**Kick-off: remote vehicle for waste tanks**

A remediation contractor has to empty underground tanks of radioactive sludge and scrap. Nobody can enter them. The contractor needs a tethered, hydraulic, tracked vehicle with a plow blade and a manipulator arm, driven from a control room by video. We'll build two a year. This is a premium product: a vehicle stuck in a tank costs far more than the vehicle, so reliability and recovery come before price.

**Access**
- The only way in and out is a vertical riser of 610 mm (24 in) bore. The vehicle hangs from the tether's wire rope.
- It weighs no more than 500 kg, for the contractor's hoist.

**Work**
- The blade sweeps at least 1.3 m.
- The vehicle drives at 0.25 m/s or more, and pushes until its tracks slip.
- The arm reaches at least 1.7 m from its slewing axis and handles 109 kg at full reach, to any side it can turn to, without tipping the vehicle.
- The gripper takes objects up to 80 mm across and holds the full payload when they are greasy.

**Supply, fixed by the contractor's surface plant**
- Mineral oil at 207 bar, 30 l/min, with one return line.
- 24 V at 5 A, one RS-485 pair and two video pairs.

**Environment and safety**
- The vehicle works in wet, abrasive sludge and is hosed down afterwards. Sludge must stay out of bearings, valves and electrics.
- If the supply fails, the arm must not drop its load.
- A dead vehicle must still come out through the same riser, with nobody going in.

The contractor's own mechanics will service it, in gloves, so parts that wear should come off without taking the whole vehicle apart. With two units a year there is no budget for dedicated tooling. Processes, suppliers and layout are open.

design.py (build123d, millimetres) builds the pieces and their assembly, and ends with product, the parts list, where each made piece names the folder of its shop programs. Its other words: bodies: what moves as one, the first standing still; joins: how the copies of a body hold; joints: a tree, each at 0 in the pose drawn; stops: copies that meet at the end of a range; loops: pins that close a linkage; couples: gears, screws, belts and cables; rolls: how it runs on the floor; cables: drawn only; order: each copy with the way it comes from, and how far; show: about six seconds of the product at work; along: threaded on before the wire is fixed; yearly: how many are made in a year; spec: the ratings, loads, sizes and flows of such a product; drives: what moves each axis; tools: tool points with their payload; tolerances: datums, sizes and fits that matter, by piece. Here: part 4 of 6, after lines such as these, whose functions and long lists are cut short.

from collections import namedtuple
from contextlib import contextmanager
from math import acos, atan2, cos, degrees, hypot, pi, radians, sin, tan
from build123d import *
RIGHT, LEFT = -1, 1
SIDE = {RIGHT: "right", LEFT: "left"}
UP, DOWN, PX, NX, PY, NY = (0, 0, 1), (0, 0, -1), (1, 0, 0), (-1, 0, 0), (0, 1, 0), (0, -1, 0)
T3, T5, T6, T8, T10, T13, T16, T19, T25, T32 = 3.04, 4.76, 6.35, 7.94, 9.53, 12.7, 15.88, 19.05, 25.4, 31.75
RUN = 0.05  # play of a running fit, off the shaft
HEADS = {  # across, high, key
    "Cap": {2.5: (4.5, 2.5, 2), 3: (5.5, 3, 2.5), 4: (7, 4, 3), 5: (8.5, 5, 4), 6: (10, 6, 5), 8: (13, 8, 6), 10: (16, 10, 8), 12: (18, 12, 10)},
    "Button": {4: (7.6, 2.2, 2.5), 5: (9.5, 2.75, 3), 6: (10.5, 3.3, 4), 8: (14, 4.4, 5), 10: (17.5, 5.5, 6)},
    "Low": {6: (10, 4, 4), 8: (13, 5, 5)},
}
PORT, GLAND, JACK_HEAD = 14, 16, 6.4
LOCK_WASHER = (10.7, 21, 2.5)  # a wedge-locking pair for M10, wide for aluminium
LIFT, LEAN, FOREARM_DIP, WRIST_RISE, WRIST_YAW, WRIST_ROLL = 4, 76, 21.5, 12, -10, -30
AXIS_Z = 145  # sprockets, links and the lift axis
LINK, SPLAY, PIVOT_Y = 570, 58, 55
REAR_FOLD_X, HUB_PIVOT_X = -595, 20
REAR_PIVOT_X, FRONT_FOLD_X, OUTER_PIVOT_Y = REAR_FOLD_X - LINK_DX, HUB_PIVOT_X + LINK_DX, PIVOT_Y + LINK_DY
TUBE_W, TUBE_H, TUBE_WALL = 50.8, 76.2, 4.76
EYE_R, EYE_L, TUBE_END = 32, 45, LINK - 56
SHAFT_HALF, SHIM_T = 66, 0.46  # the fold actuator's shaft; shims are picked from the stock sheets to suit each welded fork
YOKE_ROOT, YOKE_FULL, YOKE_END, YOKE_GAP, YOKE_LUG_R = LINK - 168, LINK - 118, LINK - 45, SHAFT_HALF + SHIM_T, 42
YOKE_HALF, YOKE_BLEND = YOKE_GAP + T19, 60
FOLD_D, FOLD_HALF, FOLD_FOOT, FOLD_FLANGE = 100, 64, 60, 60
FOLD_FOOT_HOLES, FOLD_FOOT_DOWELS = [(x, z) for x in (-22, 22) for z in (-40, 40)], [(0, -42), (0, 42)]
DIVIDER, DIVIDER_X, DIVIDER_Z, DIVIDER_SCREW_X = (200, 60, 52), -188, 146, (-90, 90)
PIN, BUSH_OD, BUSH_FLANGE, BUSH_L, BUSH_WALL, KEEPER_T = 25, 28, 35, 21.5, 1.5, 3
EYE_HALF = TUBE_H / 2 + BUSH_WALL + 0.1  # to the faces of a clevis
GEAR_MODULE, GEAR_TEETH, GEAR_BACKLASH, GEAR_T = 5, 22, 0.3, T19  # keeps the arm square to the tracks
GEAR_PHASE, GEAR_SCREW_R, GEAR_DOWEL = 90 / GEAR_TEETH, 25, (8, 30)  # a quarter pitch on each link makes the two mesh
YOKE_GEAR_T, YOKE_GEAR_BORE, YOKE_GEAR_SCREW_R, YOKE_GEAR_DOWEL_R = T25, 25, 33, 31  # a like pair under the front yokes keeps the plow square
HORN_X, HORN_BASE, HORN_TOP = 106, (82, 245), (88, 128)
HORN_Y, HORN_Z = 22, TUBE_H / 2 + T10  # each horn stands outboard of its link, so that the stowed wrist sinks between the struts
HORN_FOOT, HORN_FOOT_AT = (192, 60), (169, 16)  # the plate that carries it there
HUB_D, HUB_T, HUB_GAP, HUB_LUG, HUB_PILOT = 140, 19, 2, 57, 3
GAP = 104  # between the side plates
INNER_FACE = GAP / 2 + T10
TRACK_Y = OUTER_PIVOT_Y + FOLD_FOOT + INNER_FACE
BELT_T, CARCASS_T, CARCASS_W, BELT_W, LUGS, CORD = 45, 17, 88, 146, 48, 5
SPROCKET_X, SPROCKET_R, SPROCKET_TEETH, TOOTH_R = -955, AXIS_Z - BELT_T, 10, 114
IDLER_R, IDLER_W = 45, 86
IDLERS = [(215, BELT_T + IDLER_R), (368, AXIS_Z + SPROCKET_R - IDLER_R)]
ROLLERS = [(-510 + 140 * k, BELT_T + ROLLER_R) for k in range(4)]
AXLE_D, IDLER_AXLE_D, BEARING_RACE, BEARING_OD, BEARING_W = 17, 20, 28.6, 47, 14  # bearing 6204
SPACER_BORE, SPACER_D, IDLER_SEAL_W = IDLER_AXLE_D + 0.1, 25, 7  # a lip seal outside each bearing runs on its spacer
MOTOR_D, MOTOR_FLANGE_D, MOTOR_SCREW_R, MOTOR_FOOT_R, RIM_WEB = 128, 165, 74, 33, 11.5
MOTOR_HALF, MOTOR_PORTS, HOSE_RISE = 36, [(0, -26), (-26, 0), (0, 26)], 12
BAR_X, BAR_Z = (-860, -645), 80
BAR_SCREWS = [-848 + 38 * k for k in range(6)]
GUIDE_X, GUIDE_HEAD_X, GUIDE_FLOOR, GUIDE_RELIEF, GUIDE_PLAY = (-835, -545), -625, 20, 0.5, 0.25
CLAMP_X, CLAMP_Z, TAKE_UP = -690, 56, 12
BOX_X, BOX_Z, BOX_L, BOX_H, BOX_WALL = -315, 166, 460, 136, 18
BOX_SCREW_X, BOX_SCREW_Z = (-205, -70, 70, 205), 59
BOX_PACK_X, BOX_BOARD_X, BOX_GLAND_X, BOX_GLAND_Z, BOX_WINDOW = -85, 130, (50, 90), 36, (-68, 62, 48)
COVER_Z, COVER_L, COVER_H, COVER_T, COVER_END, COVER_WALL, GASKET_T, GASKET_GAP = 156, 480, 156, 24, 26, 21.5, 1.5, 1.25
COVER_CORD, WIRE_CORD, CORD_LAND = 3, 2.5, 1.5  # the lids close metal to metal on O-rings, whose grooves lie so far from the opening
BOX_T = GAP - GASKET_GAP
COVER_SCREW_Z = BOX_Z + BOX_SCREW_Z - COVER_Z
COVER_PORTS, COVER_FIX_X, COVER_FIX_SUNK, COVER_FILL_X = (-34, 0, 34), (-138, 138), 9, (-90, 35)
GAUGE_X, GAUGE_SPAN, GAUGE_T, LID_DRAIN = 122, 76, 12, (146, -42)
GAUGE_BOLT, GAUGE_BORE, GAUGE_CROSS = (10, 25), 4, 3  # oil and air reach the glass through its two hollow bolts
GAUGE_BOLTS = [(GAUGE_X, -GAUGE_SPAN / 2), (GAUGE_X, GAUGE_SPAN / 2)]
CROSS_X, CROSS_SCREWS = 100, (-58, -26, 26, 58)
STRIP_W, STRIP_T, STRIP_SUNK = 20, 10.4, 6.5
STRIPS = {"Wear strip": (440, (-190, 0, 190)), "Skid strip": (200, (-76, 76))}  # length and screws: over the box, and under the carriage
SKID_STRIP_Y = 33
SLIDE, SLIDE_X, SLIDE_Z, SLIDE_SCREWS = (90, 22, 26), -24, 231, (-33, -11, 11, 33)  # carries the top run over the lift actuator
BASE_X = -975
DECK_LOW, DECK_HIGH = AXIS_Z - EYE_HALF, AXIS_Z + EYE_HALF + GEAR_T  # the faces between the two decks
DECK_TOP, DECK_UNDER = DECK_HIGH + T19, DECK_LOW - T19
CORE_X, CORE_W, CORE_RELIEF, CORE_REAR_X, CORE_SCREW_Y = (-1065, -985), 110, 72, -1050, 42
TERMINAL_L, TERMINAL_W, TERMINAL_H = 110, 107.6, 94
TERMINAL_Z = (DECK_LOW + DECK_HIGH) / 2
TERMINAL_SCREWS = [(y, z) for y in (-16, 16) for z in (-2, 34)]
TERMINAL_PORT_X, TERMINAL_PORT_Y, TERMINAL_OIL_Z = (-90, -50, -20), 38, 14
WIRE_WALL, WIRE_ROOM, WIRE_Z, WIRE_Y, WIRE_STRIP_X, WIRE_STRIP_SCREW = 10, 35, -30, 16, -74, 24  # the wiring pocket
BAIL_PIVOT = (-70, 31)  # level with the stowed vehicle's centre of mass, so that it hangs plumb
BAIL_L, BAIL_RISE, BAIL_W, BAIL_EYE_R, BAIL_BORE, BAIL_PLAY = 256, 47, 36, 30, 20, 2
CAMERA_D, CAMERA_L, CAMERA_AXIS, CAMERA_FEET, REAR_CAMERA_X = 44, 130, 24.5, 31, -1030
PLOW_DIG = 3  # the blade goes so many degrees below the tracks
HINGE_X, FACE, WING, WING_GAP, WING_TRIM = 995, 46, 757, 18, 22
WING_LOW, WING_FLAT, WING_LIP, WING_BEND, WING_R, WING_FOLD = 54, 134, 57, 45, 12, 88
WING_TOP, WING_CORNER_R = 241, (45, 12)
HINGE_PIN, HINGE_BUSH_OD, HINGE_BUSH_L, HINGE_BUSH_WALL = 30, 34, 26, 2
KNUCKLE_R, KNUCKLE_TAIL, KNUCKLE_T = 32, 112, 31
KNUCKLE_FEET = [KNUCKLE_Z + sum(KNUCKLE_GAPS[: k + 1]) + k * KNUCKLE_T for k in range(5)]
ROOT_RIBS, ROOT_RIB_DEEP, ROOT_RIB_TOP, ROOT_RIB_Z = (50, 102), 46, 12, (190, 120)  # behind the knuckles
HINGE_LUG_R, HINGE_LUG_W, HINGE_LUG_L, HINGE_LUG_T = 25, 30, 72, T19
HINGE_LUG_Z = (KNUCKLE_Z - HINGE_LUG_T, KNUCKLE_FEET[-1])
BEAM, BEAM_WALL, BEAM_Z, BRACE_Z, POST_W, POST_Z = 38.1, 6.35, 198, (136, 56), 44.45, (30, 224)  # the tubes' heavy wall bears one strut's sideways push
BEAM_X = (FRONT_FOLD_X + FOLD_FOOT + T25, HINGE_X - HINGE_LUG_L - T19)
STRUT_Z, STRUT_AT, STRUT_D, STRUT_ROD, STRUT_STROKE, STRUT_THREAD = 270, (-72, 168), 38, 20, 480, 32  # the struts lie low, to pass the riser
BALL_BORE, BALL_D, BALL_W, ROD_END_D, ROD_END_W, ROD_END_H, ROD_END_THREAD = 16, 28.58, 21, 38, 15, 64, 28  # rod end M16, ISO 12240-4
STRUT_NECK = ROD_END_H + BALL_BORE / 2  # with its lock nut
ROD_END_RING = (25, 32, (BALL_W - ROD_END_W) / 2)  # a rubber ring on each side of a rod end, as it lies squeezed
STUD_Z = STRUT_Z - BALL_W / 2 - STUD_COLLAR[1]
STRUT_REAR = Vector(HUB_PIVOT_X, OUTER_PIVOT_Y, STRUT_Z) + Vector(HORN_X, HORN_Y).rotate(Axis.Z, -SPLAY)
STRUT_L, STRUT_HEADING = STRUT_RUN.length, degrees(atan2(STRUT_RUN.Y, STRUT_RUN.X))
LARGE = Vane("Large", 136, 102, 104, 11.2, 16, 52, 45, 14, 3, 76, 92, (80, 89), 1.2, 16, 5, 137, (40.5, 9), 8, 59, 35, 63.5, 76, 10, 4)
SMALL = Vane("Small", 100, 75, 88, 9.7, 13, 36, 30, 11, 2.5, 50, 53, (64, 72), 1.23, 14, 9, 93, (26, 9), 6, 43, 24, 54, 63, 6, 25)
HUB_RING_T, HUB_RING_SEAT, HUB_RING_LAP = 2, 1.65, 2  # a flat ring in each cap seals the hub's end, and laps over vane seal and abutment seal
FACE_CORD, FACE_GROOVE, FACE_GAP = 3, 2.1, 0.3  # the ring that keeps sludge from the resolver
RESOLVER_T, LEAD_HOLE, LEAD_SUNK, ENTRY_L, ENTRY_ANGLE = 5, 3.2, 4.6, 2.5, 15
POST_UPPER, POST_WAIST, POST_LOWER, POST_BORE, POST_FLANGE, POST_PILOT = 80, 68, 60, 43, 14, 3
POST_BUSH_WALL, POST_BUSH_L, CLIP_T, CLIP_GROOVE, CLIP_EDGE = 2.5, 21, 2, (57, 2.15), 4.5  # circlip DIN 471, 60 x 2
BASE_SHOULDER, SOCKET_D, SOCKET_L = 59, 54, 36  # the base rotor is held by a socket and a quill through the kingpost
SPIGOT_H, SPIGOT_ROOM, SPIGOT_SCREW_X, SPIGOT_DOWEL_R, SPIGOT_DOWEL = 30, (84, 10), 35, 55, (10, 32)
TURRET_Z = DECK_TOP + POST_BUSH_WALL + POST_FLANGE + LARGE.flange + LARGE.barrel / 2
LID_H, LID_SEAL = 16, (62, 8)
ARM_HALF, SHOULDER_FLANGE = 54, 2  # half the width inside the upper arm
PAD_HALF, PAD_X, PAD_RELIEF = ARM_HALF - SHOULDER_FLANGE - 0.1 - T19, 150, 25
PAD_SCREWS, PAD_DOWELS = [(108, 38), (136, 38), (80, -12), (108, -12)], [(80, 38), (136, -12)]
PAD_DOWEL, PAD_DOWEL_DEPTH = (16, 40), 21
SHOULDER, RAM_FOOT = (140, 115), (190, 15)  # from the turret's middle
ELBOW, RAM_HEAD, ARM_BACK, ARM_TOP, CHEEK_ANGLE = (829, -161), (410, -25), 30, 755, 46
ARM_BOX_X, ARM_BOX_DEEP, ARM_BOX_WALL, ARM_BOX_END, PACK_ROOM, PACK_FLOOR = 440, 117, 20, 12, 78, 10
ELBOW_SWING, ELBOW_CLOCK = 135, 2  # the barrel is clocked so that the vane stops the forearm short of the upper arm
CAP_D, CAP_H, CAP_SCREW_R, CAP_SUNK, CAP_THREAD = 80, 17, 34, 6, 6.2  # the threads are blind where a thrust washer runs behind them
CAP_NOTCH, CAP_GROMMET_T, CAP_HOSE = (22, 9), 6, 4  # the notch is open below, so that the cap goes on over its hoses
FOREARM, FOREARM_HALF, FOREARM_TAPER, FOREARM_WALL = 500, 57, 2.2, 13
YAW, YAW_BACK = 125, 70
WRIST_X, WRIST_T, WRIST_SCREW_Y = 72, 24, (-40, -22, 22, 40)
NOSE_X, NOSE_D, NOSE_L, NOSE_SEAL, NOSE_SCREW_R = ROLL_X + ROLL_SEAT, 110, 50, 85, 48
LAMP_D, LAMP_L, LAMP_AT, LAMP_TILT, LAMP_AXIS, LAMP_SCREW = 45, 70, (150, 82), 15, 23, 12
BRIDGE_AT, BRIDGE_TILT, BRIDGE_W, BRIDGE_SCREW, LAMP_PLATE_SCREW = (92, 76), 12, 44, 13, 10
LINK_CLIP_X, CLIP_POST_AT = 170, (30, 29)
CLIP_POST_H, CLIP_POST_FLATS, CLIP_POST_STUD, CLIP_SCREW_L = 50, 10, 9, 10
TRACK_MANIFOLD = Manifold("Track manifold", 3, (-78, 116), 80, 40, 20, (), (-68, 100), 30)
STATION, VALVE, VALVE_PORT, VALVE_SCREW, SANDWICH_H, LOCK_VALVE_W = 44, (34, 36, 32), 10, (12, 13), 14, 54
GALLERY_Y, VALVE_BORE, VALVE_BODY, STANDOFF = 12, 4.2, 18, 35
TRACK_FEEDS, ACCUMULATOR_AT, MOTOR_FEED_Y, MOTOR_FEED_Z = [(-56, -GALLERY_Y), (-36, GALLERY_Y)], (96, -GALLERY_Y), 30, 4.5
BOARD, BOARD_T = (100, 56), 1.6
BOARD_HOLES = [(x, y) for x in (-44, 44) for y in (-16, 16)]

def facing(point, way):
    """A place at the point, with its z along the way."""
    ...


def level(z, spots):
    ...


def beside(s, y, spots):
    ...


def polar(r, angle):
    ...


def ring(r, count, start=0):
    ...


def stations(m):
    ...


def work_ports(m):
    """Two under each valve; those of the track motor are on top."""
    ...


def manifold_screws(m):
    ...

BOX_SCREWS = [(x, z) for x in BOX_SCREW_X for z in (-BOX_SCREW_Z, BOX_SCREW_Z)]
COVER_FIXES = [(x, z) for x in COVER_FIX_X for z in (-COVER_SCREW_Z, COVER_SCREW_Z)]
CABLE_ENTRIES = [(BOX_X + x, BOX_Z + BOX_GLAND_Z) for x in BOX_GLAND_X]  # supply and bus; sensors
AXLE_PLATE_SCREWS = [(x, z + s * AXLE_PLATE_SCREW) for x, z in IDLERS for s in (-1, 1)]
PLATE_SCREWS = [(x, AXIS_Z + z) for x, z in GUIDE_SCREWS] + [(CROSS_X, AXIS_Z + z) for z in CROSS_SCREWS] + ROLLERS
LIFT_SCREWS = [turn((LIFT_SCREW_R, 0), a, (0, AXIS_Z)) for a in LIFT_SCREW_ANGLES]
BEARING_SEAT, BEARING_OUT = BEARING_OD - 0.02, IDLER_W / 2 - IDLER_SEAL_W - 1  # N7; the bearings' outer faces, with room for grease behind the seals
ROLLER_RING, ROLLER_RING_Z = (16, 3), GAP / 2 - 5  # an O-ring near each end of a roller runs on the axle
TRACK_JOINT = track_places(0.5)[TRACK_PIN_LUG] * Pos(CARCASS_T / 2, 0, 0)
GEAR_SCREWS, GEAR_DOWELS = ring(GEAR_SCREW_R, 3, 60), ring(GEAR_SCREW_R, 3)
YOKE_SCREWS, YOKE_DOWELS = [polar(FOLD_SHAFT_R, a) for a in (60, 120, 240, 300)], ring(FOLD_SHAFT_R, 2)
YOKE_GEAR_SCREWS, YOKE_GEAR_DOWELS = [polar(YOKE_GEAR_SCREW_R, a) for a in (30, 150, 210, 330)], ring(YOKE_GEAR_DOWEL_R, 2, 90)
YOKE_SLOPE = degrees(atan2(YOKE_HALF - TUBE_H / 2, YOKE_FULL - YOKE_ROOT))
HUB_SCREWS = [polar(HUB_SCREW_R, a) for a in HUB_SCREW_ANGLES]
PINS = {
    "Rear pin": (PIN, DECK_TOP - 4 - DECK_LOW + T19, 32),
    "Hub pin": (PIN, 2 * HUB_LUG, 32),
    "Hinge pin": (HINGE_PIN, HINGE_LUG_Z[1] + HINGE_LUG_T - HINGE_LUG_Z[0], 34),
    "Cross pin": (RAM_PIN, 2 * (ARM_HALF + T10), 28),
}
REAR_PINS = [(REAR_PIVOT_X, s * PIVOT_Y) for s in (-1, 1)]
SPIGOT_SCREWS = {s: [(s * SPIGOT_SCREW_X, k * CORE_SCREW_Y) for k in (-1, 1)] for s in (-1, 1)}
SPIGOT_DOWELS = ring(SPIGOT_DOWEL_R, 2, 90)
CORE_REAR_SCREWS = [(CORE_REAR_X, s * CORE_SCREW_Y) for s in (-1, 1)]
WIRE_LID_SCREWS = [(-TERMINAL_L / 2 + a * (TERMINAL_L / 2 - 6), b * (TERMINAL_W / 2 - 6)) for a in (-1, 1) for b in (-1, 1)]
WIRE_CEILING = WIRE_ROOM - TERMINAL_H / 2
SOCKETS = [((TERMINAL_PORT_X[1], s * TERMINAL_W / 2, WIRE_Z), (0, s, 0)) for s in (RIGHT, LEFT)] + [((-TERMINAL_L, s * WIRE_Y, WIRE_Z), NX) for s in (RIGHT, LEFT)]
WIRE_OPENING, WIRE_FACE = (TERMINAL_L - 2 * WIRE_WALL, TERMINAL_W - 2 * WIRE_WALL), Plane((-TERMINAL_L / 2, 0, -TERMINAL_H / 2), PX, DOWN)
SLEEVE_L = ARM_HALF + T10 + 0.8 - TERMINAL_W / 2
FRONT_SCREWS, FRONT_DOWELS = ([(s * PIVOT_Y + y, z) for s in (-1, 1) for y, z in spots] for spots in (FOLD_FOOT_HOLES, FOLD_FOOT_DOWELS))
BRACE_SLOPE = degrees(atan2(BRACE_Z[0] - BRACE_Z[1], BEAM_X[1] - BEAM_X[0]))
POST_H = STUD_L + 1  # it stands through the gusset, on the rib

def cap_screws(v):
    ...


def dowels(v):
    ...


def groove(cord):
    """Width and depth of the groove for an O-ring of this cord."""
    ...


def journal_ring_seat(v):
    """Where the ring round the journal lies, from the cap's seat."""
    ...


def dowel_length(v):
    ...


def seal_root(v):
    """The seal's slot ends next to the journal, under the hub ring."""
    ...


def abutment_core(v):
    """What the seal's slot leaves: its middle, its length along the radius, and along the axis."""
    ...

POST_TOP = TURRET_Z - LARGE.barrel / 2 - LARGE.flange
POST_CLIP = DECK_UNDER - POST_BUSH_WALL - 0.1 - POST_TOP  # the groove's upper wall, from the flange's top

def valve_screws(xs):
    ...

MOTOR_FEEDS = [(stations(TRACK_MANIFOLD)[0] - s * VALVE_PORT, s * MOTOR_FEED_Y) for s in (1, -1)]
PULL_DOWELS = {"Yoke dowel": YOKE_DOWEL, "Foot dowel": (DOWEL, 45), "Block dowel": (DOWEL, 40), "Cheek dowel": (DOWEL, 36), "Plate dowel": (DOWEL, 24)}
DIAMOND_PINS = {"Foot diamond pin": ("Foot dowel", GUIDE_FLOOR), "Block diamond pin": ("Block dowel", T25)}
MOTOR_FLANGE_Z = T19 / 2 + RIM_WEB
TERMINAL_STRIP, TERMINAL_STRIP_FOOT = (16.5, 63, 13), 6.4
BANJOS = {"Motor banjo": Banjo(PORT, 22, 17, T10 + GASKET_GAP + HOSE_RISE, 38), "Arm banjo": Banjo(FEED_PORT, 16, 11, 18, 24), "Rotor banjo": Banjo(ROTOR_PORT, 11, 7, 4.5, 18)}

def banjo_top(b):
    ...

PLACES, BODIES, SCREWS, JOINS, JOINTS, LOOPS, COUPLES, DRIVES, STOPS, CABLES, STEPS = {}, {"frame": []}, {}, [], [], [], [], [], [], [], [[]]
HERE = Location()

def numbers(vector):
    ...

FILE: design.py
class Bench:
    """A frame of one body, in which pieces are placed."""

    def __init__(self, body, place=HERE):
        self.body, self.place = body, place

    def at(self, place, body=None):
        return Bench(body or self.body, self.place * place)

    def point(self, point=(0, 0, 0)):
        return numbers((self.place * Pos(*point)).position)

    def way(self, way):
        return numbers(((self.place * Pos(*way)).position - self.place.position).normalized())

    def place_copies(self, piece, *places):
        copies = []
        for place in places or [HERE]:
            PLACES.setdefault(piece, []).append(self.place * place)
            copies.append(f"{piece}-{len(PLACES[piece])}")
        BODIES.setdefault(self.body, []).extend(copies)
        return copies

    def step(self, copies, way=None, travel=150):
        STEPS[-1].append({"put": copies, **({"from": self.way(way), "travel": travel} if way else {})})
        return copies

    def put(self, piece, place=HERE, way=None, travel=150):
        return self.step(self.place_copies(piece, place), way, travel)[0]

    def put_all(self, piece, places, way=None, travel=150):
        return self.step(self.place_copies(piece, *places), way, travel)

    def screw_in(self, piece, points, way, travel=12):
        """Threaded parts that stand on the face which looks along the way."""
        return self.put_all(piece, [facing(p, way) for p in points], way, travel)

    def screws(self, kind, d, length, points, way=UP):
        SCREWS[name := f"{kind} screw M{d}x{length}"] = kind, d, length
        return self.screw_in(name, points, way, length + 1)

    @contextmanager
    def group(self, name, way=None, travel=200):
        """What is put together aside, and then comes in from the way."""
        STEPS.append([])
        yield
        steps = STEPS.pop()
        STEPS[-1].append({"group": name, "steps": steps})
        self.step([f"@{name}"], way, travel)

    def joint(self, name, on, axis, span=None, kind="hinge", **more):
        """The joint at this frame's origin, which moves its body."""
        JOINTS.append({"name": name, "type": kind, "on": on, "moves": self.body, "at": self.point(), "axis": self.way(axis), **({"range": span} if span else {}), **more})

    def loop(self, other, axis, **more):
        LOOPS.append({"between": [other, self.body], "at": self.point(), "axis": self.way(axis), **more})


def join(how, copy, *others):
    JOINS.extend([other, copy, how] for other in others)


def drive(joint, by, rated, peak, speed):
    """Peak is what 207 bar gives; rated is what is left after friction and back pressure."""
    DRIVES.append({"joint": joint, "by": by, "rated": rated, "peak": peak, "speed": speed})


def upright(y0, y1):
    """For a plate drawn in x and z, which stands between these two y."""
    return Pos(0, max(y0, y1), 0) * Rot(90, 0, 0)


def outward(s, x=0, y=0, z=0):
    """For a piece whose z looks to the side s, y from the middle."""
    return Pos(x, s * y, z) * Rot(-90 * s, 0, 0)


def either_face(s):
    return Rot(90 - 90 * s, 0, 0)


def fit_dowels(bench, name, tight, points, way):
    """Pull dowels, pressed flush with the face that looks along the way."""
    join("press", tight, *bench.put_all(name, [facing(p, way) for p in points], way, PULL_DOWELS[name][1] + 5))


def fit_dowel_pair(bench, name, tight, points, way):
    """A round dowel and a diamond pin, for holes that aren't reamed together; the diamond's lands stand across the line between the two."""
    first, second = points
    fit_dowels(bench, DIAMOND_PINS[name][0], tight, [first], way)
    join("press", tight, bench.put(name, Plane(second, Vector(first) - Vector(second), way).location, way, PULL_DOWELS[DIAMOND_PINS[name][0]][1] + 5))


def fit_valve_pack(floor, name, m, pack_x, board_x, under, sandwiches):
    """On a floor that is so thick; 'sandwiches' names what lies under each valve."""
    pack, board = floor.at(Pos(pack_x, 0, 0)), floor.at(Pos(board_x, 0, STANDOFF))
    with pack.group(f"{name} valve pack", UP, 120):
        pack.put(m.name)
        rear, front = ([(x, s * GALLERY_Y, m.gallery) for s in (-1, 1)] for x in m.ends)
        if m is TRACK_MANIFOLD:
            pack.screw_in("Port fitting M12", [rear.pop()], NX, 14)  # the motor's case drain
            pack.screw_in("Port fitting M10", level(m.high, MOTOR_FEEDS), UP)
            for s, (x, _) in zip((1, -1), MOTOR_FEEDS):
                pack.screws("Set", 5, 6, [(x, s * m.width / 2, MOTOR_FEED_Z)], (0, s, 0))
        pack.screw_in("Gallery plug", rear, NX, 14)
        pack.screw_in("Gallery plug", front, PX, 14)
        for x, sandwich in zip(stations(m), sandwiches):
            seat = m.high + SANDWICH_H * bool(sandwich)
            if sandwich:
                pack.put(sandwich, Pos(x, 0, m.high), UP, 40)
            pack.put("Servo valve", Pos(x, 0, seat), UP, 40)
            pack.screws("Cap", 4, 40 if sandwich else 25, level(seat + VALVE_BODY, valve_screws([x])))
        if m is TRACK_MANIFOLD:
            pack.screw_in("Accumulator", [(*ACCUMULATOR_AT, m.high)], UP, 14)
    pack.screws("Button", 6, 10 * round((under + 11) / 10), level(-under, manifold_screws(m)), DOWN)
    pack.screw_in("Long fitting M8" if m is TRACK_MANIFOLD else "Port fitting M8", level(0, work_ports(m)), DOWN, 35)
    board.screw_in("Standoff", level(-STANDOFF, BOARD_HOLES), UP)
    board.put("Driver board", way=UP, travel=60)
    board.screws("Cap", 3, 6, level(BOARD_T, BOARD_HOLES))
    return pack


def fit_banjo(port, name):
    """On z = 0; its hose leaves along x."""
    port.put(name, way=UP, travel=40)
    port.screw_in(f"{name} bolt", [(0, 0, banjo_top(BANJOS[name]))], UP, 45)


def fit_rotor_banjos(end, v):
    """On the rotor's end; both hoses leave along -x."""
    for s in (-1, 1):
        fit_banjo(end.at(Pos(0, s * v.gallery, v.end) * Rot(0, 0, 180)), "Rotor banjo")


def fit_gasket(seat, name):
    """Drawn as it is cut, a little thicker than its gap. Gives the frame of what lies on it."""
    seat.put(name, Pos(0, 0, (GASKET_GAP - GASKET_T) / 2), UP)
    return seat.at(Pos(0, 0, GASKET_GAP))


def fit_strip(seat, name):
    seat.put(name, way=UP)
    seat.screws("Cap", 5, 12, [(x, 0, STRIP_T - STRIP_SUNK) for x in STRIPS[name][1]])


def fit_resolver(fixed, turning, size, seat, shaft):
    """Both rings stand on z = 0 of the fixed frame."""
    rings = fixed.place_copies(f"{size.name} resolver stator") + fixed.at(HERE, turning).place_copies(f"{size.name} resolver rotor")
    fixed.step(rings, UP, 30)
    join("glue", rings[1], shaft)
    if seat:
        join("glue", rings[0], seat)
    return rings[0]


def fit_vane_drive(v, name, barrel, rotor, ports=1):
    """The barrel's x points to the abutment, the rotor's to its vane; the ports are at its upper (1) or lower (-1) end. Gives the rotor."""
    base = name == "base"
    with rotor.group(f"{name} rotor", UP, 160):
        shaft = rotor.put("Base rotor" if base else f"{v.name} rotor", either_face(ports))
        rotor.put(f"{v.name} vane seal", Pos(seal_root(v), 0, 0) * Rot(90, 0, 0), PX, 40)
    with barrel.group(f"{name} abutment", UP, 160):
        abutment = barrel.put(f"{v.name} abutment")
        barrel.put(f"{v.name} abutment seal", Pos(abutment_core(v)[0], 0, 0) * Rot(90, 0, 0))
        STEPS[-1][-1]["in_place"] = "opened"  # stretched over the abutment, as an O-ring is
        length = dowel_length(v)  # too long to press: they are set in retaining compound, and lie between the caps' blind holes
        join("glue", abutment, *barrel.put_all(f"{v.name} dowel", [Pos(*spot, -length / 2) for spot in dowels(v)], UP, length + 10))
    for s in (-1, 1):
        end = barrel.at(either_face(s) * Pos(0, 0, v.barrel / 2))
        with end.group(f"{name} cap {'AB'[s > 0]}", UP, 60):
            cap = end.put(f"{v.name} end cap")
            join("press", cap, end.put(f"{v.name} journal bush", Pos(0, 0, HUB_RING_SEAT - v.spigot), DOWN, 20))
            end.put(f"{v.name} corner ring", Pos(0, 0, -v.spigot), DOWN, 30)
            end.put(f"{v.name} journal O-ring", Pos(0, 0, journal_ring_seat(v)), DOWN, 30)
            end.put(f"{v.name} hub ring", Pos(0, 0, HUB_RING_SEAT - HUB_RING_T - v.spigot), DOWN, 10)
        if not base:  # lid and kingpost have longer screws
            end.screws("Low", v.screw, {8: 20, 6: 16}[v.screw], level(v.flange - HEADS["Low"][v.screw][1] - 0.3, cap_screws(v)))
        if s > 0 or not base:
            end.put(f"{v.name} face O-ring", Pos(0, 0, v.flange - FACE_GROOVE + FACE_CORD / 2), UP, 20)
        if not base:  # the kingpost bears the turret
            end.put(f"{v.name} thrust washer", Pos(0, 0, v.flange - v.thrust_seat), UP, 20)
    fit_resolver(end.at(Pos(0, 0, v.flange - RESOLVER_T)), rotor.body, v, cap, shaft)
    return shaft


def fit_pin(bench, name, place):
    pin = bench.at(place)
    grip = PINS[name][1]
    pin.put(name, way=UP, travel=grip + 5)
    pin.put("Keeper", Pos(0, 0, -grip) * Rot(180, 0, 0), DOWN, 10)
    pin.screws("Button", 8, 16, [(0, 0, -grip - KEEPER_T)], DOWN)


def weld_link(link, s, rear):
    tube = link.put("Link tube")
    eye = top = link.put("Gear eye" if rear else "Link eye", way=NX)
    join("weld", tube, eye)
    cheeks = [link.put("Yoke cheek", upright(k * TUBE_W / 2, k * (TUBE_W / 2 + T6)), (0, k, 0)) for k in (-1, 1)]
    join("weld", tube, *cheeks)
    lugs = []
    for k in (-1, 1):
        half = link.at(either_face(k))
        lugs.append(half.put("Yoke lug" if rear or k > 0 else "Gear lug", Pos(LINK, 0, YOKE_GAP), UP))
        web = half.put("Yoke web", Pos(YOKE_ROOT, 0, TUBE_H / 2) * Rot(0, -YOKE_SLOPE, 0), UP)
        for cheek in cheeks:
            join("weld", cheek, lugs[-1], web)
    if rear:
        join("press", eye, *link.put_all("Gear dowel", [Pos(*spot, (TUBE_H - GEAR_DOWEL[1]) / 2) for spot in GEAR_DOWELS], UP, 30))
        top = link.put("Link gear", Pos(0, 0, TUBE_H / 2) * Rot(0, 0, GEAR_PHASE), UP)
        link.screws("Cap", 6, 25, level(TUBE_H / 2 + GEAR_T - 6.5, GEAR_SCREWS))
        link.screw_in("Grease nipple", [(0, -EYE_R, 0)], NY)
    else:
        foot = link.put("Horn foot", Pos(HORN_FOOT_AT[0], s * HORN_FOOT_AT[1], TUBE_H / 2), UP)
        horn = link.put("Strut horn", Pos(0, s * HORN_Y, 0) * Rot(90, 0, 0), UP)
        join("weld", tube, foot)  # fillets of 5 all round, and under the overhang
        join("weld", foot, horn)
        join("press", horn, link.put("Strut stud", Pos(HORN_X, s * HORN_Y, STUD_Z - AXIS_Z), UP, 30))
    join("press", top, link.put("Link bush", Pos(0, 0, TUBE_H / 2 + GEAR_T * rear), UP, 30))
    join("press", eye, link.put("Link bush", either_face(-1) * Pos(0, 0, TUBE_H / 2), DOWN, 30))
    link.put("Link O-ring", Pos(0, 0, (TUBE_H / 2 + EYE_HALF) / 2 + GEAR_T * rear), UP, 20)
    link.put("Link O-ring", Pos(0, 0, -(TUBE_H / 2 + EYE_HALF) / 2), DOWN, 20)
    return lugs


def fit_fold_actuator(case, link, way):
    """The case's x points to its foot."""
    return case.step(case.place_copies("Fold actuator case") + link.place_copies("Fold actuator shaft", Pos(LINK, 0, 0)), way)


def screw_yoke(link, lugs, open_side):
    """Shims take up what the welded fork leaves; dowels carry the torque."""
    for k, lug in zip((-1, 1), lugs):
        half = link.at(Pos(LINK, 0, 0) * either_face(k))
        link.put("Yoke shim", Pos(LINK, 0, 0) * either_face(k) * Pos(0, 0, SHAFT_HALF), open_side, 80)
        half.screws("Cap", 8, 25, level(YOKE_HALF - 8.5, YOKE_SCREWS))
        fit_dowels(half, "Yoke dowel", lug, level(YOKE_HALF, YOKE_DOWELS), UP)


def fit_yoke_gear(link, lug):
    under = link.at(Pos(LINK, 0, 0) * either_face(-1) * Pos(0, 0, YOKE_HALF))
    gear = under.put("Yoke gear", Rot(0, 0, GEAR_PHASE), UP, 40)
    fit_dowels(under, "Block dowel", lug, level(YOKE_GEAR_T, YOKE_GEAR_DOWELS), UP)
    under.screws("Cap", 8, 35, level(YOKE_GEAR_T - 8.5, YOKE_GEAR_SCREWS))
    return gear


def fit_carriage(unit, s):
    """The track motor with its sprocket, between two plates. Gives the motor and the sprocket's ring."""
    out, inward = (0, s, 0), (0, -s, 0)
    motor = unit.at(outward(s, SPROCKET_X, 0, AXIS_Z))
    wheel = motor.at(HERE, f"{SIDE[s]} sprocket")
    parts = motor.step(motor.place_copies("Track motor shaft") + wheel.place_copies("Track motor case"))
    wheel.put("Sprocket rim", Pos(0, 0, T19 / 2), DOWN)
    sprocket = wheel.put("Sprocket ring", Pos(0, 0, -T19 / 2), DOWN)
    wheel.put("Sprocket rim", either_face(-1) * Pos(0, 0, T19 / 2), DOWN)
    wheel.screws("Cap", 8, 55, level(-MOTOR_FLANGE_Z, ring(MOTOR_SCREW_R, 5)), DOWN)
    for k, way in ((-s, inward), (s, out)):
        unit.put("Motor plate", Pos(SPROCKET_X, 0, AXIS_Z) * upright(k * GAP / 2, k * INNER_FACE), way)
        unit.screws("Button", 8, 20, beside(k, INNER_FACE, [(SPROCKET_X + x, AXIS_Z + z) for x, z in ring(MOTOR_FOOT_R, 4, 45)]), way)
        if k != s:
            unit.put_all("Carriage bar", [Pos(0, 0, AXIS_Z + z) for z in (-BAR_Z, BAR_Z)], out)
        unit.screws("Button", 8, 25, beside(k, INNER_FACE, [(x, AXIS_Z + z) for x in BAR_SCREWS for z in (-BAR_Z, BAR_Z)]), way)
    for k in (-1, 1):
        fit_strip(unit.at(Pos(sum(BAR_X) / 2, k * SKID_STRIP_Y, AXIS_Z - BAR_Z - T19 / 2) * either_face(-1)), "Skid strip")
    for port in MOTOR_PORTS:
        fit_banjo(motor.at(Pos(*port, GAP / 2)), "Motor banjo")
    return parts, sprocket


def fit_axle_plates(unit, s):
    unit.put_all("Axle plate", [outward(s, x, INNER_FACE, z) for x, z in IDLERS], (0, s, 0))
    unit.screws("Button", 4, 10, beside(s, INNER_FACE + T3, AXLE_PLATE_SCREWS), (0, s, 0))
    unit.screws("Button", 8, 25, beside(s, INNER_FACE + T3, IDLERS), (0, s, 0))


def fit_valve_cover(unit, s):
    out = (0, s, 0)
    cover = fit_gasket(unit.at(outward(s, BOX_X, INNER_FACE, COVER_Z)), "Cover gasket")
    with cover.group(f"{SIDE[s]} valve cover", UP):
        cover.put("Valve cover")
        for x, way in ((-COVER_L / 2, NX), (COVER_END - COVER_L / 2, PX)):
            cover.screw_in("Hose fitting", [(x, z, HOSE_RISE) for z in COVER_PORTS], way)
        for k in (-1, 1):
            cover.screws("Button", 6, 12, [(x, k * COVER_H / 2, COVER_T / 2) for x in COVER_FILL_X], (0, k, 0))
    cover.screws("Cap", 6, 25, level(COVER_T - COVER_FIX_SUNK, COVER_FIXES))
    lid = cover.at(Pos(0, 0, COVER_T))
    lid.put("Cover O-ring", Pos(0, 0, COVER_CORD / 2 - groove(COVER_CORD)[1]), UP, 20)
    with lid.group(f"{SIDE[s]} valve lid", UP):
        lid.put("Valve lid", Pos(0, 0, T6 / 2) * either_face(-s) * Pos(0, 0, -T6 / 2))
        lid.screws("Button", 6, 12, [(LID_DRAIN[0], -s * LID_DRAIN[1], T6)])
        lid.put("Sight gauge", Pos(GAUGE_X, 0, T6), UP)
        lid.screw_in("Gauge bolt", level(T6 + GAUGE_T, GAUGE_BOLTS), UP, GAUGE_BOLT[1] + 1)
        lid.screw_in("Gauge nut", level(0, GAUGE_BOLTS), DOWN)
    for length, z in ((55, COVER_SCREW_Z), (40, -COVER_SCREW_Z)):
        unit.screws("Button", 8, length, beside(s, INNER_FACE + GASKET_GAP + COVER_T + T6, [(BOX_X + x, COVER_Z + z) for x in BOX_SCREW_X]), out)

def fit_track_unit(s, link):
    side, out, inward = SIDE[s], (0, s, 0), (0, -s, 0)
    unit = Bench(f"{side} track", Pos(0, s * TRACK_Y, 0))
    hub = Bench(f"{side} hub", LIFTED * Pos(0, s * TRACK_Y, AXIS_Z))
    box_screws = [(BOX_X + x, BOX_Z + z) for x, z in BOX_SCREWS]
    unit.put("Inner plate", upright(-s * GAP / 2, -s * INNER_FACE))
    guide = unit.put("Carriage guide", outward(s, 0, -GAP / 2, AXIS_Z), out)
    box = unit.at(outward(s, BOX_X, -GAP / 2, BOX_Z))
    box.put("Valve box", way=UP)
    unit.put("Cross block", Pos(CROSS_X, 0, AXIS_Z) * Rot(0, 90, 0), out)
    unit.put("Idler guard", upright(-s * GAP / 2, -s * (GAP / 2 - T6)), out)
    for piece, spots in (("Idler axle", IDLERS), ("Axle", ROLLERS)):
        unit.put_all(piece, [outward(s, x, 0, z) for x, z in spots], out)
    unit.screws("Button", 8, 25, beside(-s, INNER_FACE, PLATE_SCREWS + box_screws), inward)
    fit_axle_plates(unit, -s)
    fold = fit_fold_actuator(unit.at(Pos(REAR_FOLD_X, -s * (INNER_FACE + FOLD_FOOT), AXIS_Z) * Rot(0, 0, 90 * s)), link, NX)
    foot = unit.at(outward(s, REAR_FOLD_X, GUIDE_FLOOR - GAP / 2, AXIS_Z))
    fit_dowel_pair(foot, "Foot diamond pin", guide, level(0, FOLD_FOOT_DOWELS), UP)
    foot.put_all("Lock washer", [Pos(*spot) for spot in FOLD_FOOT_HOLES], UP, 100)
    foot.screws("Cap", 10, 50, level(LOCK_WASHER[2], FOLD_FOOT_HOLES))
    unit.screw_in("Cable gland", beside(-s, INNER_FACE, CABLE_ENTRIES), inward)
    if s == RIGHT:
        divider = unit.at(outward(-s, DIVIDER_X, INNER_FACE, DIVIDER_Z))
        divider.put("Flow divider", way=UP)
        divider.screws("Cap", 6, 60, [(x, 0, DIVIDER[2]) for x in DIVIDER_SCREW_X])
    pack = fit_valve_pack(box.at(Pos(0, 0, PACK_FLOOR)), side, TRACK_MANIFOLD, BOX_PACK_X, BOX_BOARD_X, PACK_FLOOR + T10, (None, "Fold valve" if s == RIGHT else "Lift valve", "Float valve"))
    pack.screw_in("Long fitting M14", level(0, TRACK_FEEDS), DOWN, 35)
    fit_strip(unit.at(Pos(BOX_X, 0, BOX_Z + BOX_H / 2)), "Wear strip")
    lift = unit.step(unit.place_copies("Lift actuator case", outward(s, 0, 0, AXIS_Z)) + hub.place_copies("Lift actuator flange", outward(s)), out)
    spacers = lambda k: [outward(k, x, BEARING_OUT, z) for x, z in IDLERS]
    unit.put_all("Idler spacer", spacers(-s), out)
    wheels = []
    for n, (x, z) in enumerate(IDLERS, 1):
        idler = unit.at(outward(s, x, 0, z), f"{side} idler {n}")
        with idler.group(idler.body, UP, 120):
            wheels.append((idler, idler.put("Idler")))
            for k in (-1, 1):
                seat = idler.at(either_face(k) * Pos(0, 0, BEARING_OUT - BEARING_W))
                rings = seat.step(seat.place_copies("Bearing outer ring") + seat.at(HERE, unit.body).place_copies("Bearing inner ring"), UP, 30)
                join("press", wheels[-1][1], rings[0], idler.put("Idler seal", either_face(k) * Pos(0, 0, IDLER_W / 2 - IDLER_SEAL_W), (0, 0, k), 20))
                if k < 0:
                    idler.at(HERE, unit.body).put("Bearing sleeve", way=UP, travel=IDLER_W)
    for n, (x, z) in enumerate(ROLLERS, 1):
        roller = unit.at(outward(s, x, 0, z), f"{side} roller {n}")
        with roller.group(roller.body, UP, 120):
            wheels.append((roller, roller.put("Roller")))
            for k in (-1, 1):
                roller.put("Roller O-ring", Pos(0, 0, k * ROLLER_RING_Z), (0, 0, k), 20)
    unit.put_all("Idler spacer", spacers(s), out)
    unit.put("Idler guard", upright(s * GAP / 2, s * (GAP / 2 - T6)), out)
    fit_gasket(box.at(Pos(0, 0, BOX_T)), "Box gasket")
    with unit.group(f"{side} outer plate", out):
        unit.put("Outer plate", upright(s * GAP / 2, s * INNER_FACE))
        unit.put("Track slide", Plane((SLIDE_X, s * GAP / 2, SLIDE_Z), (s, 0, 0), inward).location, inward)
        unit.screws("Button", 5, 25, beside(s, INNER_FACE, [(SLIDE_X + x, SLIDE_Z) for x in SLIDE_SCREWS]), out)
    unit.screws("Button", 8, 25, beside(s, INNER_FACE, PLATE_SCREWS + LIFT_SCREWS + [spot for spot in box_screws if spot[1] < BOX_Z]), out)
    fit_axle_plates(unit, s)
    unit.screws("Hexagon", 10, 40, [(BAR_X[1] + JACK_HEAD, 0, AXIS_Z + z) for z in (-BAR_Z, BAR_Z)], NX)
    with unit.group(f"{side} carriage", NX, 260):
        motor, sprocket = fit_carriage(unit, s)
    unit.screws("Button", 8, 25, beside(s, INNER_FACE, [(CLAMP_X, AXIS_Z + z) for z in (-CLAMP_Z, CLAMP_Z)]), out)
    fit_valve_cover(unit, s)
    back = hub.at(outward(-s, 0, INNER_FACE + HUB_GAP))
    back.put("Lift hub", way=UP)
    back.screws("Low", 8, 25, level(HUB_T - 5.5, HUB_SCREWS))
    track = unit.put("Track", Rot(90, 0, 0))
    STEPS[-1][-1]["in_place"] = "wound"  # laid round the wheels open, pinned, and then jacked tight
    join("press", track, unit.put("Track pin", Rot(90, 0, 0) * TRACK_JOINT * Pos(0, 0, -CARCASS_W / 2), out, CARCASS_W + 40))

    name = f"{side} drive"
    unit.at(Pos(SPROCKET_X, 0, AXIS_Z), f"{side} sprocket").joint(name, unit.body, PY)
    drive(name, motor, 300, 420, 160)
    for wheel, copy in wheels:
        wheel.joint(wheel.body, unit.body, (0, 0, s))
        COUPLES.append({"follows": wheel.body, "drive": name, "between": [copy, sprocket], "belt": track})
    return fold, lift


def fit_wing(s):
    wing = PLOW.at(Pos(HINGE_X, 0, 0), f"{SIDE[s]} wing")
    with wing.group(wing.body, (1, s, 0), 200):
        blade = wing.put(f"{SIDE[s].title()} wing", Plane((-FACE - T6, 0, WING_LOW), PY, PX).location)
        seats = [wing.at(Pos(0, 0, foot + KNUCKLE_T / 2)) for foot in KNUCKLE_FEET[s == LEFT : 4 : 2]]
        knuckles = [seat.put("Knuckle", either_face(s), PX) for seat in seats]
        rib = wing.put("Wing rib", Pos(0, s * STRUT_AT[1], 0) * Rot(90, 0, 0), NX)
        roots = wing.put_all("Root rib", [Pos(0, s * y, 0) * Rot(90, 0, 0) for y in ROOT_RIBS], NX)
        gusset = wing.put("Wing gusset", Pos(0, 0, WING_TOP - T6 / 2) * either_face(s) * Pos(0, 0, -T6 / 2), NX)
        post = wing.put("Strut post", Pos(STRUT_AT[0], s * STRUT_AT[1], STUD_Z - POST_H), UP)
        join("weld", blade, *knuckles, rib, *roots, gusset)
        join("weld", gusset, rib, *roots, post)
        for k, seat, knuckle in zip((-1, 1), seats, knuckles):  # once the pair is bored in line
            join("press", knuckle, seat.put("Hinge bush", either_face(k) * Pos(0, 0, KNUCKLE_T / 2), (0, 0, k), 26))
        join("press", post, wing.put("Strut stud", Pos(STRUT_AT[0], s * STRUT_AT[1], STUD_Z), UP, 30))
    wing.joint(wing.body, PLOW.body, (0, 0, -s), [0, WING_FOLD], after={"fold": 0})


def fit_strut(s):
    side = SIDE[s]
    barrel = PLOW.at(Pos(STRUT_REAR.X, s * STRUT_REAR.Y, STRUT_Z) * Rot(0, 0, s * STRUT_HEADING), f"{side} strut")
    rod = barrel.at(Pos(STRUT_L, 0, 0) * Rot(0, 0, 180), f"{side} strut rod")
    ends = [(barrel, f"{side} front link"), (rod, f"{side} wing")]
    for end, holder in ends:
        end.at(Pos(0, 0, -BALL_W / 2), holder).put("Rod end ring", way=UP, travel=40)
    with barrel.group(barrel.body, UP):
        neck = (STRUT_NECK, 0, 0)
        parts = barrel.step(barrel.place_copies("Strut barrel", facing(neck, PX)) + rod.place_copies("Strut rod", facing(neck, NX)))
        for end, holder in ends:
            end.screw_in("Lock nut", [neck], NX, 35)
            end.step(end.place_copies("Rod end body") + end.at(HERE, holder).place_copies("Rod end ball"), NX, 35)
    for end, holder in ends:
        top = end.at(Pos(0, 0, BALL_W / 2), holder)
        top.put("Rod end ring", Pos(0, 0, -ROD_END_RING[2]), UP, 10)
        top.put("Keeper", way=UP, travel=10)
        top.screws("Button", 8, 16, [(0, 0, KEEPER_T)])
    barrel.joint(barrel.body, f"{side} front link", UP)
    rod.joint(rod.body, barrel.body, NX, [0, STRUT_STROKE], "slide")
    rod.loop(f"{side} wing", UP)
    drive(f"{side} wing", parts, 450, 1700, 20)  # pulling on its shortest lever, and pushing on the straight blade


def fit_penetrator(bench, wall, point, way):
    join("glue", wall, bench.put("Penetrator", facing(point, way), way, 30))


def fit_shaft_cap(bench, notched=False):
    """Hoses or a lead leave a notched one along -x."""
    if notched:
        bench.put("Cap grommet", Plane((-CAP_SCREW_R - CAP_GROMMET_T / 3, 0, -0.15), PY, PX).location, UP, 30)
    cap = bench.put("Port cap" if notched else "Shaft cap", way=UP)
    bench.screws("Cap", 4, 16, level(CAP_H - CAP_SUNK, ring(CAP_SCREW_R, 3)))
    return cap


def fit_camera(bench):
    bench.put("Camera", way=UP)
    bench.screws("Cap", 5, 12, [(0, s * CAMERA_FEET, 5) for s in (-1, 1)])


FRAME = Bench("frame")
LIFTED = Pos(0, 0, AXIS_Z) * Rot(0, -LIFT, 0) * Pos(0, 0, -AXIS_Z)
PLOW = Bench("push frame", LIFTED)
REAR_LINK = {s: Bench(f"{SIDE[s]} rear link", Pos(REAR_PIVOT_X, s * PIVOT_Y, AXIS_Z) * Rot(0, 0, s * SPLAY)) for s in SIDE}
FRONT_LINK = {s: PLOW.at(Pos(HUB_PIVOT_X, s * OUTER_PIVOT_Y, AXIS_Z) * Rot(0, 0, -s * SPLAY), f"{SIDE[s]} front link") for s in SIDE}
TERMINAL = FRAME.at(Pos(CORE_X[0], 0, TERMINAL_Z))
BAIL = TERMINAL.at(Pos(BAIL_PIVOT[0], 0, BAIL_PIVOT[1]) * Rot(0, BAIL_RISE - 180, 0), "bail")
REAR_CAMERA = FRAME.at(Plane((REAR_CAMERA_X, CORE_W / 2, TERMINAL_Z), NX, PY).location)
TURRET = Bench("turret", Pos(BASE_X, 0, TURRET_Z))
ARM = TURRET.at(Pos(SHOULDER[0], 0, SHOULDER[1]) * Rot(0, -LEAN, 0), "upper arm")
RAM_TOP = Vector(ARM.point((RAM_HEAD[0], 0, RAM_HEAD[1])))
RAM_RUN = Vector(TURRET.point((RAM_FOOT[0], 0, RAM_FOOT[1]))) - RAM_TOP
RAM_BARREL_END = Bench("ram", Pos(RAM_TOP) * Rot(0, degrees(atan2(RAM_RUN.X, RAM_RUN.Z)), 0))
CHEEK = ARM.at(Pos(ELBOW[0], 0, ELBOW[1]) * Rot(0, CHEEK_ANGLE, 0))
FORE = ARM.at(Pos(ELBOW[0], 0, ELBOW[1]) * Rot(0, LEAN + FOREARM_DIP, 0) * Rot(90, 0, 0), "forearm")
WRIST = FORE.at(Pos(FOREARM, 0, 0) * Rot(0, 0, WRIST_RISE), "wrist")
YAW_BLOCK = WRIST.at(Pos(YAW, 0, 0) * Rot(-90, 0, 0))
ELBOW_BARREL, PITCH_BARREL, YAW_BARREL = FORE.at(Rot(0, 0, -ELBOW_CLOCK)), FORE.at(Pos(FOREARM, 0, 0) * Rot(0, 0, 180)), YAW_BLOCK.at(Rot(0, 0, 180))
YOKE = YAW_BLOCK.at(Rot(0, 0, WRIST_YAW), "wrist yoke")
ROLL = YOKE.at(Plane((WRIST_X, 0, 0), PY, PX).location)
HAND = ROLL.at(Pos(0, 0, NOSE_X - WRIST_X) * Rot(0, 0, WRIST_ROLL), "hand")
WRIST_CAMERA = YOKE.at(Pos(BRIDGE_AT[0], 0, BRIDGE_AT[1]) * Rot(0, BRIDGE_TILT, 0) * Pos(0, 0, T10 / 2))
LAMP = {s: YOKE.at(Pos(LAMP_AT[0], 0, LAMP_AT[1]) * Rot(0, LAMP_TILT, 0) * outward(s, 0, SMALL.shoulder + T3)) for s in SIDE}
LINK_CLIP = {s: REAR_LINK[s].at(Pos(LINK_CLIP_X, 0, TUBE_H / 2) * Rot(0, 0, 90 - 90 * s)) for s in SIDE}
TURRET_CLIP = TURRET.at(Pos(*CLIP_POST_AT, LARGE.barrel / 2 + LARGE.flange + LID_H + CLIP_POST_H) * Rot(0, 0, 180))
LUGS_OF = {}


def build_rear_block():
    base = FRAME.at(Pos(BASE_X, 0, 0))
    with FRAME.group("lower deck"):
        deck = FRAME.put("Lower deck", Pos(0, 0, DECK_UNDER))
        join("press", deck, base.put("Lower post bush", Pos(0, 0, DECK_UNDER) * either_face(-1), DOWN, 30))
        join("press", deck, *base.put_all("Spigot dowel", [Pos(*spot, DECK_UNDER - SPIGOT_DOWEL[1] / 2) for spot in SPIGOT_DOWELS], DOWN, 30))
    FRAME.put("Rear core", Pos(0, 0, TERMINAL_Z), UP)
    fit_camera(REAR_CAMERA)
    for s, link in REAR_LINK.items():
        with link.group(link.body, UP):
            LUGS_OF[link] = weld_link(link, s, rear=True)
        link.joint(link.body, "frame", (0, 0, -s), [0, SPLAY])
    COUPLES.append({"follows": "left rear link", "drive": "right rear link", "ratio": 1, "between": ["Link gear-2", "Link gear-1"]})
    with FRAME.group("upper deck", UP):
        deck = FRAME.put("Upper deck", Pos(0, 0, DECK_HIGH))
        join("press", deck, base.put("Upper post bush", Pos(0, 0, DECK_TOP), UP, 30))
    FRAME.screws("Cap", 12, 130, level(DECK_UNDER, CORE_REAR_SCREWS), DOWN)
    for spot in REAR_PINS:
        fit_pin(FRAME, "Rear pin", Pos(*spot, DECK_TOP - 4))


def build_vehicle():
    for s, link in REAR_LINK.items():
        with link.group(f"{SIDE[s]} track unit", PX):
            fold, lift = fit_track_unit(s, link)
        screw_yoke(link, LUGS_OF[link], (*polar(1, -s * SPLAY), 0))
        pivot = link.at(Pos(LINK, 0, 0), f"{SIDE[s]} track")
        if s == RIGHT:
            pivot.joint("fold", link.body, (0, 0, s), [0, SPLAY], after={f"{side} wing": 0 for side in SIDE.values()})
            drive("fold", fold, 2200, 2600, 10)  # of all four; opening as it hangs asks 1,800 N m
            PLOW.at(Pos(0, s * TRACK_Y, AXIS_Z), "right hub").joint("plow lift", "right track", NY, [-PLOW_DIG - LIFT, 30 - LIFT])
            drive("plow lift", lift, 1800, 2300, 15)  # of both
        else:
            pivot.joint("left fold", link.body, (0, 0, s), [0, SPLAY])
    for s, link in FRONT_LINK.items():
        with link.group(link.body, (*polar(1, s * SPLAY), 0)):
            LUGS_OF[link] = weld_link(link, s, rear=False)
            fit_fold_actuator(PLOW.at(Pos(FRONT_FOLD_X, s * PIVOT_Y, AXIS_Z)), link, PX)
            screw_yoke(link, LUGS_OF[link], (*polar(1, -s * (90 - SPLAY)), 0))
        fit_pin(link.at(HERE, f"{SIDE[s]} hub"), "Hub pin", Pos(0, 0, HUB_LUG))
    with PLOW.group("push frame", PX):
        face = PLOW.at(Plane((FRONT_FOLD_X + FOLD_FOOT, 0, AXIS_Z), PY, PX).location)
        block = face.put("Front block")
        beams = PLOW.put("Push beam", Pos(BEAM_X[0], 0, BEAM_Z), PX), PLOW.put("Push brace", Pos(BEAM_X[0], 0, BRACE_Z[0]) * Rot(0, BRACE_SLOPE, 0), PX)
        post = PLOW.put("Hinge post", Pos(BEAM_X[1], 0, POST_Z[0]), PX)
        join("weld", block, *beams)
        join("weld", post, *beams, *PLOW.put_all("Hinge lug", [Pos(HINGE_X, 0, z) for z in HINGE_LUG_Z], PX))
    for pair in (FRONT_DOWELS[:2], FRONT_DOWELS[2:]):
        fit_dowel_pair(face, "Block diamond pin", block, level(T25, pair), UP)
    face.screws("Cap", 10, 30, level(T25 - 10.5, FRONT_SCREWS))
    gears = [fit_yoke_gear(link, LUGS_OF[link][0]) for link in FRONT_LINK.values()]
    FRONT_LINK[RIGHT].joint("right front link", "right hub", DOWN, [0, SPLAY])
    FRONT_LINK[RIGHT].at(Pos(LINK, 0, 0), PLOW.body).joint("right front fold", "right front link", UP, [0, SPLAY])
    FRONT_LINK[LEFT].at(Pos(LINK, 0, 0)).joint("left front fold", PLOW.body, UP, [0, SPLAY])
    FRONT_LINK[LEFT].at(HERE, "left hub").joint("left front link", "left front link", DOWN, [0, SPLAY])
    for k in (-1, 1):  # the left lift actuator's two bearings
        PLOW.at(Pos(0, TRACK_Y + k * GAP / 3, AXIS_Z), "left hub").loop("left track", NY)
    COUPLES.extend({"follows": name, "drive": "fold", "ratio": 1, "cable": True} for name in ("left fold", "right front fold"))
    COUPLES.append({"follows": "left front fold", "drive": "right front fold", "ratio": 1, "between": gears[::-1]})
    for s in SIDE:
        fit_wing(s)
    PLOW.put("Hinge pin", Pos(HINGE_X, 0, HINGE_LUG_Z[1] + HINGE_LUG_T), UP, 180)
    PLOW.screws("Set", 6, 8, [(HINGE_X + (HINGE_PIN - RUN) / 2 + 8, 0, z + HINGE_LUG_T / 2) for z in HINGE_LUG_Z], PX)
    for s in SIDE:
        fit_strut(s)


def build_termination():
    with TERMINAL.group("termination", NX):
        TERMINAL.put("Termination")
        for point, way in SOCKETS:
            TERMINAL.screw_in("Branch socket", [point], way)
        TERMINAL.screw_in("Tether socket", [(TERMINAL_PORT_X[1], 0, TERMINAL_H / 2)], UP)
        strip = TERMINAL.at(Pos(WIRE_STRIP_X, 0, WIRE_CEILING) * either_face(-1))
        strip.put("Terminal strip", way=UP)
        strip.screws("Cap", 2.5, 12, [(0, s * WIRE_STRIP_SCREW, TERMINAL_STRIP_FOOT) for s in SIDE])
        TERMINAL.put("Wire O-ring", WIRE_FACE.location * Pos(0, 0, WIRE_CORD / 2 - groove(WIRE_CORD)[1]), DOWN, 20)
        lid = TERMINAL.at(Pos(0, 0, -TERMINAL_H / 2) * either_face(-1))
        lid.put("Wire lid", way=UP)
        lid.screws("Button", 4, 16, level(T6, WIRE_LID_SCREWS))
    TERMINAL.screws("Cap", 10, 130, [(-TERMINAL_L, y, z) for y, z in TERMINAL_SCREWS], NX)
    TERMINAL.screw_in("Hose fitting", [(-TERMINAL_L, s * TERMINAL_PORT_Y, TERMINAL_OIL_Z) for s in SIDE], NX)
    TERMINAL.screw_in("Hose fitting", [(x, s * TERMINAL_PORT_Y, TERMINAL_H / 2) for x in TERMINAL_PORT_X for s in SIDE], UP)
    with BAIL.group("bail", PX):
        BAIL.put("Bail spacer", outward(LEFT, BAIL_L))
        for s in SIDE:
            BAIL.put("Bail bar", upright(s * ARM_HALF, s * (ARM_HALF + T10)), (0, s, 0))
        fit_pin(BAIL, "Cross pin", outward(RIGHT, BAIL_L, ARM_HALF + T10))
    for s in SIDE:
        sleeve = BAIL.at(outward(s, 0, TERMINAL_W / 2), "frame")
        sleeve.put("Bail sleeve", way=UP, travel=20)
        sleeve.screws("Cap", 12, 30, [(0, 0, SLEEVE_L + 3)])
    BAIL.joint("bail", "frame", PY, slack=True)


def build_turret():
    fixed, post = TURRET.at(Rot(0, 0, 180), "frame"), TURRET.at(Pos(0, 0, POST_TOP - TURRET_Z))
    under = FRAME.at(Pos(BASE_X, 0, DECK_UNDER - SPIGOT_H))
    with TURRET.group("turret", UP, 240):
        turret = TURRET.put("Turret")
        rotor = fit_vane_drive(LARGE, "base", TURRET, fixed)
        lid = TURRET.at(Pos(0, 0, LARGE.barrel / 2 + LARGE.flange))
        with lid.group("turret lid", UP):
            join("press", lid.put("Turret lid"), lid.put("Lid seal", Pos(0, 0, FACE_GAP), DOWN, 20))
        lid.screws("Cap", 8, 35, level(LID_H - 8.5, cap_screws(LARGE)))
        fixed.screw_in("Port fitting M6", [(0, s * LARGE.gallery, LARGE.end) for s in SIDE], UP)
        socket = fixed.put("Base socket", Pos(0, 0, -BASE_SHOULDER - SOCKET_L), DOWN, 40)
        quill = under.put("Base quill", way=DOWN, travel=40)
        post.put("Kingpost", way=DOWN, travel=200)
        post.screws("Cap", 8, 35, level(8.5 - POST_FLANGE, cap_screws(LARGE)), DOWN)
    post.put("Circlip", Pos(0, 0, POST_CLIP - CLIP_GROOVE[1] + 0.1), DOWN, 40)
    spigot = under.put("Base spigot", way=DOWN, travel=50)
    for length, s in ((150, -1), (35, 1)):
        under.screws("Cap", 12, length, level(12.5, SPIGOT_SCREWS[s]), DOWN)
    # Every hexagon is bedded in retaining compound, which leaves it no play
    join("glue", socket, rotor, quill)
    join("glue", spigot, quill)
    for s in SIDE:
        join("press", turret, *TURRET.put_all("Pad dowel", [outward(s, x, PAD_HALF - PAD_DOWEL_DEPTH, z) for x, z in PAD_DOWELS], (0, s, 0), 30))
        TURRET.put(f"{SIDE[s].title()} shoulder plate", outward(s, 0, PAD_HALF), (0, s, 0))
        TURRET.screws("Cap", 12, 25, beside(s, PAD_HALF + T19 - 12.5, PAD_SCREWS), (0, s, 0))
    TURRET.joint("base", "frame", UP, [-120, 120])
    drive("base", [turret, rotor], 1300, 1430, 45)
